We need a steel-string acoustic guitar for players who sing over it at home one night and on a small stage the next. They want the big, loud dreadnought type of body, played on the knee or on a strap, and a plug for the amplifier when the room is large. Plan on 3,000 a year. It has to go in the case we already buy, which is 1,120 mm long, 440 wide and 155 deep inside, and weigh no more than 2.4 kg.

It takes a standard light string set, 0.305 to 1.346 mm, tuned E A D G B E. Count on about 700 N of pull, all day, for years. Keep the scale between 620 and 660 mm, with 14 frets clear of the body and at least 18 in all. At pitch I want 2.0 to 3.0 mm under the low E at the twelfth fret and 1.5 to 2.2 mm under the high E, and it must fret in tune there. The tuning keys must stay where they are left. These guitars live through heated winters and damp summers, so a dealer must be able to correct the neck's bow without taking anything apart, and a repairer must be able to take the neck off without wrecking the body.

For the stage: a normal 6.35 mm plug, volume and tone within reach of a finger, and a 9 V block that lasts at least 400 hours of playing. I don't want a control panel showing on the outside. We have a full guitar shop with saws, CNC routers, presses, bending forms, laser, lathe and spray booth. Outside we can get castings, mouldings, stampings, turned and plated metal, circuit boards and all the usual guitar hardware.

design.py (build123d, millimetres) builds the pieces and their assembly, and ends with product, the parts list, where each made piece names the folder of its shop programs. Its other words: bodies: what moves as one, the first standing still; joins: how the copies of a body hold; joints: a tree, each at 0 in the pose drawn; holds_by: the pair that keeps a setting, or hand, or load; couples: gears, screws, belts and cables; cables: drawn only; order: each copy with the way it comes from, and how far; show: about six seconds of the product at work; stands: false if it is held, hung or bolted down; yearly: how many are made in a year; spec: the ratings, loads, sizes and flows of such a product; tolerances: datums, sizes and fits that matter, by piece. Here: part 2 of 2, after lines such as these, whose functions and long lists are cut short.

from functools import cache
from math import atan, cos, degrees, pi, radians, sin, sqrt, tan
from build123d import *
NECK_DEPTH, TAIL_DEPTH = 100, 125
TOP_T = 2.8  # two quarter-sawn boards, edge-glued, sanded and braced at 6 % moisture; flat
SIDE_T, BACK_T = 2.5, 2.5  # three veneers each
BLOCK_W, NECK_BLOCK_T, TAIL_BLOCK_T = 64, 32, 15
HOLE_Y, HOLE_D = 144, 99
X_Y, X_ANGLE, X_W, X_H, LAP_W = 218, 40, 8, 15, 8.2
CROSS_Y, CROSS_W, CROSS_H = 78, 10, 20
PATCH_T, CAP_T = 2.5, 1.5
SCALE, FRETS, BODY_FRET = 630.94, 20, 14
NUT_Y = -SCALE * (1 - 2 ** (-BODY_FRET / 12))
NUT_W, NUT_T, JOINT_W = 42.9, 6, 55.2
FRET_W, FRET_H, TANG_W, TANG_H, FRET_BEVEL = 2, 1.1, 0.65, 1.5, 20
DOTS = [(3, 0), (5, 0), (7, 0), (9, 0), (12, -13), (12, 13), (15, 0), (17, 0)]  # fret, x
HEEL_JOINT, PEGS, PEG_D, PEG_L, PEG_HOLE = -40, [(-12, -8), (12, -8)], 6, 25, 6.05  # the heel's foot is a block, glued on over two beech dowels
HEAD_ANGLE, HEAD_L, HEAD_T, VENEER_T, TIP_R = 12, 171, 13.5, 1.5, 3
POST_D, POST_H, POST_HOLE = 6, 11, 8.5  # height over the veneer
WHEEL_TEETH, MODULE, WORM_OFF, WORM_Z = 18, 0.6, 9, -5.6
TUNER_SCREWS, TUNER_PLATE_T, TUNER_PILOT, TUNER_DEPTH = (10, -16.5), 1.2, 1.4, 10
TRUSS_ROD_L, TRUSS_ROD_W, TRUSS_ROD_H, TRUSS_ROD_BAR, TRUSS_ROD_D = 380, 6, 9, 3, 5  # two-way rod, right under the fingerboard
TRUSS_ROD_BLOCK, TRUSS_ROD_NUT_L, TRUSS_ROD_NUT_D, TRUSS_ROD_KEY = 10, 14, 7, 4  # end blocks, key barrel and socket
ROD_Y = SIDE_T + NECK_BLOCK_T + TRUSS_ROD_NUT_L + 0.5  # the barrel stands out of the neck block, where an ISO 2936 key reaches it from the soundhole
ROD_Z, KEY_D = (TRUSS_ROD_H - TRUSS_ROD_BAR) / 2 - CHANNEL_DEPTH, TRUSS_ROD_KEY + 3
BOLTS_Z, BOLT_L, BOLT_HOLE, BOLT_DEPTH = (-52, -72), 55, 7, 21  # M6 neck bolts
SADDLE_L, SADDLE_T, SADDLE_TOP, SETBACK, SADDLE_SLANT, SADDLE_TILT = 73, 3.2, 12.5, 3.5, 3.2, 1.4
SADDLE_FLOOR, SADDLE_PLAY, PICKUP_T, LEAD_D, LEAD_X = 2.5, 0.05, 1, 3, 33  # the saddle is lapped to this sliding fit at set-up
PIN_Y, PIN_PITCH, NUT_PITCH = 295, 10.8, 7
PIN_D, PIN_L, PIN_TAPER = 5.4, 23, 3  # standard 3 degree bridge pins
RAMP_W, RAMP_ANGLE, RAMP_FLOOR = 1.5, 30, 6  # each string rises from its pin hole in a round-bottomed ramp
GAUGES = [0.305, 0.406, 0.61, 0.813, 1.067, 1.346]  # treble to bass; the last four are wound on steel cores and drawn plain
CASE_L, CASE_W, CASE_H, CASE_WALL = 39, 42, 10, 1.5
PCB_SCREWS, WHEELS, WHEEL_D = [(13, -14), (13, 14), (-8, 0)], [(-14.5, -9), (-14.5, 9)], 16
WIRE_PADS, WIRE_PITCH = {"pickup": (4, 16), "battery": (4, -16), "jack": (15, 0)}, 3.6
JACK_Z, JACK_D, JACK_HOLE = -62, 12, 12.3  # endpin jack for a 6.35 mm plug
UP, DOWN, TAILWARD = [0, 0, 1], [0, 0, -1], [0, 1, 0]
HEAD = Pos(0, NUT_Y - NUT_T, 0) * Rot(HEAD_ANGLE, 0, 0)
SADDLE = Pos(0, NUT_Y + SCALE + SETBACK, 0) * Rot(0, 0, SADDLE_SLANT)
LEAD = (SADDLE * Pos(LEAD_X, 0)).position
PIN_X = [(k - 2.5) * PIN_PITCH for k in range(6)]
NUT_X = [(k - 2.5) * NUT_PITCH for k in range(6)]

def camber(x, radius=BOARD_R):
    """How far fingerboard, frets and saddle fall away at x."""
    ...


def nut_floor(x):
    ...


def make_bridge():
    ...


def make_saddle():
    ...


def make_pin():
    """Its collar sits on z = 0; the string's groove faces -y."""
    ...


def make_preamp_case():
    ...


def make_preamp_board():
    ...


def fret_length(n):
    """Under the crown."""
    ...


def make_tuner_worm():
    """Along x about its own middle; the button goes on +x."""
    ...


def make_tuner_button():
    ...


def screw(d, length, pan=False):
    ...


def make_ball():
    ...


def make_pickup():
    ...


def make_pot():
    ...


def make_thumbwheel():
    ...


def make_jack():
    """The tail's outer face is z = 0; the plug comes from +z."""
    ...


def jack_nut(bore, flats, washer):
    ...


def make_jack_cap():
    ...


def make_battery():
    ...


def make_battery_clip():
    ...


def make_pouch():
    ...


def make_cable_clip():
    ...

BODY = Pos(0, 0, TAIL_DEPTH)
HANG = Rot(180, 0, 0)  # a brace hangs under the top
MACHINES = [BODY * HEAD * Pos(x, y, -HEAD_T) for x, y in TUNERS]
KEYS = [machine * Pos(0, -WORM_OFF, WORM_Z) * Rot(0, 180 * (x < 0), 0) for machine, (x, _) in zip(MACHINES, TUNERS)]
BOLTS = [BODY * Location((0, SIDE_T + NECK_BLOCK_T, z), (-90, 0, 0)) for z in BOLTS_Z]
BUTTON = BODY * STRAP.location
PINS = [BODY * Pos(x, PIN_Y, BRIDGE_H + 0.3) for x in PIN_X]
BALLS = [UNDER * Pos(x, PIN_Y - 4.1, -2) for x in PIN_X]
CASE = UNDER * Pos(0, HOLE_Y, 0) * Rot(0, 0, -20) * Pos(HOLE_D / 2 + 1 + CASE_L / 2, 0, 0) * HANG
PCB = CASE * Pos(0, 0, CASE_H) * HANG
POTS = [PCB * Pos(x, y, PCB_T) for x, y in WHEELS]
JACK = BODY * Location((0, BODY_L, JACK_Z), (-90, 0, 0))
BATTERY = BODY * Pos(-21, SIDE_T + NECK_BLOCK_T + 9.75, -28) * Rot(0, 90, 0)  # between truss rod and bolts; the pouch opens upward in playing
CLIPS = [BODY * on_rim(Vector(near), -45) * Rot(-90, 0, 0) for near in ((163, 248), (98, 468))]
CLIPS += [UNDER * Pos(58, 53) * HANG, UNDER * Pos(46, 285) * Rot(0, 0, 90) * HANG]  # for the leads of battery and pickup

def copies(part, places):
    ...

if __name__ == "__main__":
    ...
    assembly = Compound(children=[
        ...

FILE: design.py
        *copies(make_tuner_worm(), KEYS),  # Tuner worm
        *copies(make_tuner_button(), KEYS),  # Tuner button
        *copies(screw(2, 10), [machine * Pos(0, y, -TUNER_PLATE_T) * HANG for machine in MACHINES for y in TUNER_SCREWS]),  # Tuner screw
        BODY * make_bridge(),  # Bridge

        BODY * SADDLE * Pos(0, 0, SADDLE_FLOOR) * make_pickup(),  # Pickup
        BODY * SADDLE * make_saddle(),  # Saddle
        *copies(make_pin(), PINS),  # Bridge pin
        *copies(make_ball(), BALLS),  # String ball
        CASE * make_preamp_case(),  # Preamp case
        PCB * make_preamp_board(),  # Preamp board
        *copies(make_pot(), POTS),  # Potentiometer
        *copies(make_thumbwheel(), POTS),  # Thumbwheel
        *copies(screw(2.2, 6.5, pan=True), [CASE * Pos(x, y, CASE_H) for x, y in PCB_SCREWS]),  # Board screw
        JACK * make_jack(),  # Endpin jack
        JACK * Pos(0, 0, -SIDE_T - TAIL_BLOCK_T) * HANG * jack_nut(JACK_D, 15, 19),  # Inner jack nut
        JACK * jack_nut(9.5, 12.7, 16),  # Outer jack nut
        JACK * Pos(0, 0, 3) * make_jack_cap(),  # Strap cap
        BATTERY * make_pouch(),  # Battery pouch
        BATTERY * make_battery(),  # Battery
        BATTERY * make_battery_clip(),  # Battery clip
        *copies(make_cable_clip(), CLIPS),  # Cable clip
    ])


# ---------------------------------------------------------------- product
def spot(place, *point):
    return list((place * Pos(*point)).position)


def way(place, *direction):
    return list((place * Pos(*direction)).position - place.position)


def named(piece, count=1):
    return [f"{piece}-{k + 1}" for k in range(count)]


def made(material, finish, *names):
    return {name: {"folder": name.lower().replace(" ", "_"), "material": material, "finish": finish} for name in names}


def bought(name, material, finish, grams, **more):
    return {"bought": name, "material": material, "finish": finish, "grams": grams, **more}


def thread(male, d, pitch, start, end):
    return [{"male": male, "d": d, "pitch": pitch, "from": start, "to": end}]


def joined(how, these, those):
    return [[a, b, how] for a in these for b in those]


def put(copies, direction, travel):
    return {"put": copies, "from": direction, "travel": travel}


def through_hole(copies, place, *first):
    """Out of its place by the first moves, then to the middle of the box and up through the soundhole."""
    here = place.position + sum(map(Vector, first), Vector())
    return {"put": copies, "path": [*first, [-here.X, HOLE_Y - here.Y, 0], [0, 0, TAIL_DEPTH + 40 - here.Z]]}


def string(k):
    """From its ball, up the pin's groove, over saddle and nut, and three turns round its post."""
    r, x, side = GAUGES[k] / 2, PIN_X[k], 1 if k > 2 else -1
    crest = SADDLE_TOP + x * tan(radians(SADDLE_TILT)) - camber(x) + r
    coil, eye = POST_D / 2 - 0.3 + r, HEAD_T + VENEER_T + POST_H - 3.5
    turns = [(pi / 2 + side * (n + 1) * pi / 2, eye - 1 - (1 - n / 11) * max(5.5 * r, 2)) for n in range(12)]
    corners = [spot(BALLS[k], 0, 0, 0), spot(BODY, x, PIN_Y - 1.7, -TOP_T - PATCH_T), spot(BODY, x, PIN_Y - PIN_D / 2 + 0.2 + r, RAMP_FLOOR + r),
               spot(BODY * SADDLE, x, 0, crest), spot(BODY, NUT_X[k], NUT_Y, nut_floor(NUT_X[k]) + r),
               spot(BODY, NUT_X[k], NUT_Y - NUT_T + 1, nut_floor(NUT_X[k]) + r - 0.8), spot(MACHINES[k], -side * coil, 0, turns[0][1])]
    runs = [(Vector(a), Vector(b), (Vector(b) - Vector(a)).normalized()) for a, b in zip(corners, corners[1:])]
    points = [["frame", list(p), list(d)] for a, b, d in runs for p in (a + d * 0.3, b - d * 0.3)]
    points += [["frame", spot(MACHINES[k], coil * cos(a), coil * sin(a), z), way(MACHINES[k], -side * sin(a), side * cos(a), 0)] for a, z in turns[1:]]
    points += [[f"post {k + 1}", spot(MACHINES[k], 0, y, eye), way(MACHINES[k], 0, -1, 0)] for y in (1.5, -4)]
    return {"d": GAUGES[k], "finish": "steel" if k < 2 else "phosphor bronze", "through": points}


def clipped(clip, k):
    return spot(clip, 0, 1.1 * k, 3.1), way(clip, 1, 0, 0)


def lead(colour, pad, k, *route):
    """From pad k of a row on the board, along the route."""
    x, y = WIRE_PADS[pad]
    x, y = (x, y + k * WIRE_PITCH) if pad == "jack" else (x + k * WIRE_PITCH, y)
    return {"d": 1.1, "finish": f"{colour} plastic", "through": [["frame", *point] for point in [(spot(PCB, x, y, 0), DOWN), *route]]}


FACE, REAR = way(HEAD, 0, 0, 1), way(HEAD, 0, 0, -1)
BLOCKS, SIDES = ["Neck block-1", "Tail block-1"], ["Bass side-1", "Treble side-1"]
TOP_LININGS, BACK_LININGS = ["Bass top lining-1", "Treble top lining-1"], ["Bass back lining-1", "Treble back lining-1"]
X_BRACES, BACK_BARS = ["Bass X brace-1", "Treble X brace-1"], [f"Back brace {n}-1" for n in (1, 2, 3, 4)]
ACROSS_TOP = ["Transverse bar-1", "Bridge plate-1", "Soundhole cleat-1", "Long tone bar-1", "Short tone bar-1"]
EACH_SIDE = [named(piece, 2) for piece in ("Long finger brace", "Short finger brace", "Soundhole brace", "Graft")]
FRET_COPIES = [f"Fret {n}-1" for n in range(1, FRETS + 1)]
MACHINE, TRUSS_ROD = "guitar tuning machine 18:1, open gear, cream oval button", f"two-way truss rod {TRUSS_ROD_L} mm, {TRUSS_ROD_W} x {TRUSS_ROD_H}, hexagon key {TRUSS_ROD_KEY}"
POT, CELL, SOCKET = "thumbwheel potentiometer 50k log, 16 mm wheel", "9 V battery 6LR61 alkaline, 0.55 Ah, with snap connector", "endpin jack socket 6.35 mm, stereo"
SIX = range(1, 7)

product = {
    "name": "Steel-string dreadnought acoustic guitar",
    "yearly": 3000,
    "pieces": {
        **made("spruce", "#b0773c varnished spruce", "Top"),
        **made("plywood", "#62301a varnished mahogany", "Bass side", "Treble side", "Back"),  # mahogany laminate
        **made("plywood", "mahogany", "Bass top lining", "Treble top lining", "Bass back lining", "Treble back lining"),  # mahogany laminate
        **made("plywood", "plywood", "Tail block"),
        **made("mahogany", "varnished mahogany", "Neck", "Heel"),
        **made("mahogany", "mahogany", "Neck block"),
        **made("spruce", "spruce", "Bass X brace", "Treble X brace", "X cap", "Transverse bar", "Graft", "Long tone bar", "Short tone bar", "Long finger brace",
               "Short finger brace", "Soundhole brace", "Soundhole cleat", "Back brace 1", "Back brace 2", "Back brace 3", "Back brace 4"),
        **made("maple", "maple", "Bridge plate"),
        **made("rosewood", "#3d2723 rosewood", "Fingerboard", "Bridge"),
        **made("rosewood", "#2b2124 varnished rosewood", "Head veneer"),
        **made("ABS", "#e4dfcc plastic", "Top binding", "Back binding", "Rosette"),
        **made("acetate", "#2a0e0b plastic", "Pickguard"),
        **made("acetate", "#cfd3dc plastic", "Dot"),
        **made("melamine", "#ecebe4 plastic", "Nut", "Saddle"),
        **made("ABS", "#ecebe4 plastic", "Bridge pin"),
        **made("brass C360", "nickel", "Strap button"),
        **made("felt", "black felt", "Felt washer"),
        **made("ABS", "black plastic", "Preamp case"),
        **made("FR4", "green plastic", "Preamp board"),
        **{f"Fret {n}": bought(f"fret wire {FRET_W} x {FRET_H}, radiused, pre-cut to {fret_length(n)}", "nickel silver", "nickel", round(0.0235 * fret_length(n), 1)) for n in range(1, FRETS + 1)},  # their ends are filed to the bevel once they are in
        "Truss rod bar": bought(TRUSS_ROD, "steel", "steel", 59),
        "Truss rod": bought(TRUSS_ROD, "steel", "black steel", 58),
        "Heel dowel": bought(f"wood dowel {PEG_D} x {PEG_L}, beech, fluted", "beech", "beech", 0.5),
        "Cross dowel": bought("cross dowel barrel nut M6, 10 x 20, slotted, steel", "mild steel S235", "zinc steel", 10.5, threads=thread(False, 6, 1, [-5, 0, -10], [5, 0, -10])),
        "Neck washer": bought("large or penny washer ISO7093 M6, 18 x 1.6, zinc steel", "mild steel", "zinc steel", 2.8),
        "Spring washer": bought("spring lock washer M6, DIN 127 B, 6.1 x 11.8 x 1.6", "zinc steel", "zinc steel", 0.9),
        "Neck bolt": {"bought": f"ISO4762 M6x{BOLT_L}"},
        "Button screw": {"bought": "WOOD 3.5x25", "finish": "nickel"},
        "Tuner screw": {"bought": "WOOD 2x10", "finish": "nickel"},
        "Board screw": {"bought": "TAPPING 2.2x6.5"},
        "Bushing": bought("press-in tuner bushing 6 x 8.5, knurled", "brass", "nickel", 2.5),
        "Tuner base": bought(MACHINE, "steel", "nickel", 5.5),  # three left-hand and three right-hand machines, drawn alike
        "Tuner post": bought(MACHINE, "steel", "nickel", 6.5),
        "Tuner wheel": bought(MACHINE, "brass", "brass", 2.8),
        "Tuner worm": bought(MACHINE, "steel", "nickel", 5.8),
        "Tuner button": bought(MACHINE, "ABS", "#d9d2bd plastic", 1.2),
        "String ball": bought("guitar string's ball end", "brass", "brass", 0.2),  # part of its string, whose pull holds it under the bridge plate
        "Pickup": bought("under-saddle piezo pickup strip 72 x 2.8", "piezo film in copper braid", "copper", 1),
        "Potentiometer": bought(POT, "steel", "steel", 0.7),
        "Thumbwheel": bought(POT, "acetal", "black plastic", 0.6),
        "Endpin jack": bought(SOCKET, "brass", "nickel", 28, threads=thread(True, JACK_D, 1, [0, 0, -0.5], [0, 0, -30]) + thread(True, 9.5, 0.794, [0, 0, -0.5], [0, 0, 11])),
        "Inner jack nut": bought("flanged panel nut M12 x 1", "brass", "nickel", 2.5, threads=thread(False, JACK_D, 1, [0, 0, 0], [0, 0, 3])),
        "Outer jack nut": bought("flanged panel nut 3/8-32", "brass", "nickel", 2, threads=thread(False, 9.5, 0.794, [0, 0, 0], [0, 0, 3])),
        "Strap cap": bought("endpin strap cap 3/8-32", "brass", "nickel", 4.5, threads=thread(False, 9.5, 0.794, [0, 0, 0], [0, 0, 8])),
        "Battery": bought(CELL, "steel case with cells", "grey paint", 46),
        "Battery clip": bought(CELL, "pvc", "black plastic", 2.4),
        "Battery pouch": bought("elastic battery pouch with self-adhesive hook-and-loop pad", "fabric", "black fabric", 3),
        "Cable clip": bought("self-adhesive cable clip 3 mm", "nylon", "black plastic", 0.5),
    },
    "bodies": {
        "frame": [], "truss rod": ["Truss rod-1"], "volume": ["Thumbwheel-1"], "tone": ["Thumbwheel-2"],
        **{f"key {n}": [f"Tuner worm-{n}", f"Tuner button-{n}"] for n in SIX},
        **{f"post {n}": [f"Tuner post-{n}", f"Tuner wheel-{n}"] for n in SIX},
    },

    "joins": [
        *joined("glue", BLOCKS, SIDES + ["Top-1", "Back-1"]),
        *[[*pair, "glue"] for pair in (*zip(TOP_LININGS, SIDES), *zip(BACK_LININGS, SIDES), X_BRACES)],
        *joined("glue", ["Top-1"], sum(EACH_SIDE, SIDES + TOP_LININGS + X_BRACES + ACROSS_TOP + ["Rosette-1", "Top binding-1", "Bridge-1", "Fingerboard-1"])),
        *joined("glue", ["Back-1"], SIDES + BACK_LININGS + BACK_BARS + ["Back binding-1"]),
        *joined("glue", TOP_LININGS, X_BRACES + ["Transverse bar-1"]),
        *joined("glue", BACK_LININGS, BACK_BARS),
        *joined("glue", SIDES, ["Top binding-1", "Back binding-1"]),
        *joined("glue", ["X cap-1"], X_BRACES),
        ["Pickguard-1", "Top-1", "glue"],  # self-adhesive
        *joined("glue", ["Neck-1"], ["Heel-1", "Head veneer-1", "Fingerboard-1", "Nut-1", *named("Heel dowel", 2)]),
        *joined("glue", ["Heel-1"], named("Heel dowel", 2) + named("Cross dowel", 2)),
        *joined("glue", ["Fingerboard-1"], named("Dot", len(DOTS))),
        *joined("glue", ["Fingerboard-1"], FRET_COPIES),  # the barbed tangs are pressed in and hold; the glue only fills the slot
        ["Truss rod bar-1", "Neck-1", "glue"],  # shut in its channel, with dabs of silicone against rattle
        *joined("press", ["Neck-1"], named("Bushing", 6)),  # the knurl stands 0.3 over the hole and is not drawn
        *joined("press", ["Bridge-1"], named("Bridge pin", 6)),  # the tapers are pushed in by thumb, and jammed by the balls
        ["Saddle-1", "Pickup-1", "rests"], ["Pickup-1", "Bridge-1", "rests"],  # unglued and sanded to height; the strings press both into their slot with 430 N
        ["Preamp case-1", "Soundhole brace-1", "glue"],  # double-sided tape
        ["Battery pouch-1", "Neck block-1", "glue"],  # only the pad is stuck; the pouch peels off its hook-and-loop face
        ["Battery-1", "Battery pouch-1", "press"],  # the elastic stretches round it
        *joined("solder", ["Preamp board-1"], named("Potentiometer", 2)),
        *[[clip, seat, "glue"] for clip, seat in zip(named("Cable clip", 4), ["Bass side-1", "Bass side-1", "Graft-1", "Bridge plate-1"])],  # self-adhesive
    ],
    "joints": [
        *[{"name": f"key {n}", "type": "hinge", "on": "frame", "moves": f"key {n}", "at": spot(key, 0, 0, 0), "axis": [1, 0, 0],
           "holds_by": [f"Tuner worm-{n}", f"Tuner base-{n}"]} for n, key in zip(SIX, KEYS)],
        # the posts have no stop: they wind up their strings, and the worms lock them
        *[{"name": f"post {n}", "type": "hinge", "on": "frame", "moves": f"post {n}", "at": spot(machine, 0, 0, 0), "axis": FACE} for n, machine in zip(SIX, MACHINES)],
        {"name": "truss rod", "type": "hinge", "on": "frame", "moves": "truss rod", "at": spot(BODY, 0, ROD_Y, ROD_Z), "axis": TAILWARD, "range": [-720, 720],
         "holds_by": ["Truss rod-1", "Truss rod bar-1"]},
        *[{"name": name, "type": "hinge", "on": "frame", "moves": name, "at": spot(pot, 0, 0, 0), "axis": UP, "range": [-135, 135],
           "holds_by": [f"Thumbwheel-{n}", f"Potentiometer-{n}"]} for n, name, pot in zip((1, 2), ("volume", "tone"), POTS)],
    ],
    "couples": [{"follows": f"post {n}", "drive": f"key {n}", "ratio": -1 / WHEEL_TEETH, "between": [f"Tuner wheel-{n}", f"Tuner worm-{n}"]} for n in SIX],
    "cables": [
        *map(string, range(6)),
        # the leads to pickup and jack are screened cables, drawn as their single wires
        *[lead(colour, "pickup", k, (spot(BODY, 46 - k, X_Y + 10, -35), TAILWARD), clipped(CLIPS[3], k), (spot(BODY, 40, PIN_Y + 5, -20 + k), [-1, 0, 0]),
               *[(spot(BODY, LEAD.X + k * 1.2, LEAD.Y, z), UP) for z in (-10, SADDLE_FLOOR)]) for k, colour in ((-0.5, "white"), (0.5, "black"))],
        *[lead(colour, "battery", k, (spot(BODY, 42 + k, CROSS_Y, -27), [0, -1, 0]), clipped(CLIPS[2], k), (spot(BODY, 100, 50 + k, -35), DOWN),
               (spot(BATTERY, -12.7 * k, 0, 51.7), way(BATTERY, 0, 0, -1))) for k, colour in ((-0.5, "red"), (0.5, "black"))],
        *[lead(colour, "jack", k, *[clipped(clip, 0.9 * k) for clip in CLIPS[:2]], (spot(JACK, 35, k, -75), [-1, 0, 0]),
               (spot(JACK, k * WIRE_PITCH, 0, -48), TAILWARD)) for k, colour in ((-1, "white"), (0, "blue"), (1, "black"))],
    ],
    "order": [
        {"put": BLOCKS}, put(SIDES[:1], [1, 0, 0], 200), put(SIDES[1:], [-1, 0, 0], 200), put(TOP_LININGS, UP, 30), put(BACK_LININGS, DOWN, 50),
        {"group": "back", "steps": [{"put": ["Back-1"]}, put(BACK_BARS, UP, 30)]},
        put(["@back"], DOWN, 50),
        {"group": "top", "steps": [
            {"put": ["Top-1"]}, put(["Rosette-1"], UP, 10),
            *[put([copy], DOWN, 30) for copy in X_BRACES + ["X cap-1"] + ACROSS_TOP], *[put(pair, DOWN, 30) for pair in EACH_SIDE]]},
        put(["@top"], UP, 40),
        put(["Top binding-1"], UP, 20), put(["Back binding-1"], DOWN, 40),
        {"group": "neck", "steps": [
            {"put": ["Heel-1"]}, put(["Cross dowel-2"], UP, 60), put(["Cross dowel-1"], UP, 40), put(named("Heel dowel", 2), UP, 20),
            put(["Neck-1"], UP, 30), put(["Truss rod bar-1", "Truss rod-1"], UP, 30),
            put(["Head veneer-1"], FACE, 20), put(["Fingerboard-1"], UP, 20), put(named("Dot", len(DOTS)), UP, 10), put(FRET_COPIES, UP, 10)]},
        put(["@neck"], UP, 120),
        *[through_hole([f"{piece}-{n}"], bolt * Pos(0, 0, -BOLT_L / 2), [0, 2 * BOLT_L, 0]) for n, bolt in zip((1, 2), BOLTS) for piece in ("Neck washer", "Spring washer", "Neck bolt")],
        put(["Bridge-1"], UP, 20), put(["Pickguard-1"], UP, 10), put(["Pickup-1"], UP, 20), put(["Saddle-1"], UP, 20), put(["Nut-1"], UP, 20),
        {"group": "jack", "steps": [{"put": ["Endpin jack-1"]}, put(["Inner jack nut-1"], TAILWARD, 40)]},
        through_hole(["@jack"], JACK * Pos(0, 0, -19)),
        put(["Outer jack nut-1"], TAILWARD, 20), put(["Strap cap-1"], TAILWARD, 20),
        *[through_hole([f"Cable clip-{n}"], clip, way(clip, 0, 0, 30)) for n, clip in enumerate(CLIPS, 1)],
        {"group": "preamp", "steps": [
            {"put": ["Preamp board-1"]}, *[put([f"Potentiometer-{n}", f"Thumbwheel-{n}"], UP, 10) for n in (1, 2)],
            put(["Preamp case-1"], UP, 20), put(named("Board screw", len(PCB_SCREWS)), DOWN, 15)]},
        through_hole(["@preamp"], CASE, [0, 0, -25]),
        {"group": "battery", "steps": [{"put": ["Battery pouch-1"]}, put(["Battery-1", "Battery clip-1"], way(BATTERY, 0, 0, 1), 50)]},
        through_hole(["@battery"], BATTERY * Pos(0, 0, 26), [0, 15, 0], [0, 0, -15]),
        put(named("Bushing", 6), FACE, 20),
        *[put([f"Tuner {part}-{n}" for part in ("base", "post", "wheel", "worm", "button")], REAR, 40) for n in SIX],
        put(named("Tuner screw", 12), REAR, 20),
        *[put([copy], way(BUTTON, 0, 0, 1), 35) for copy in ("Felt washer-1", "Strap button-1", "Button screw-1")],
        *[{"put": [f"String ball-{n}"], "path": [[0, 0, -1], [0, 4.1, 0], [0, 0, 30]]} for n in SIX],
        put(named("Bridge pin", 6), UP, 35),
    ],
    "show": [*[{"move": {f"key {n}": 540 if n > 3 else -540}, "seconds": 0.8} for n in SIX[::-1]], {"move": {"volume": 135, "tone": -135}, "seconds": 1.2}],
    "stands": False,  # the player holds it
    "spec": {"size": [401, 1040, 140], "grams": 2100, "volts": 9,
             # the strings apply both loads at once, against each other, so neither reaches a support
             "loads": [{"on": "Bridge-1", "newtons": 700, "way": [0, -1, 0], "at": spot(BODY * SADDLE, 0, 0, SADDLE_TOP)},
                       {"on": "Neck-1", "newtons": 700, "way": TAILWARD, "at": spot(BODY, 0, NUT_Y, nut_floor(0))}]},
    "tolerances": {"together": [["Bridge", "Top"], ["Bridge", "Bridge plate"]]},
}
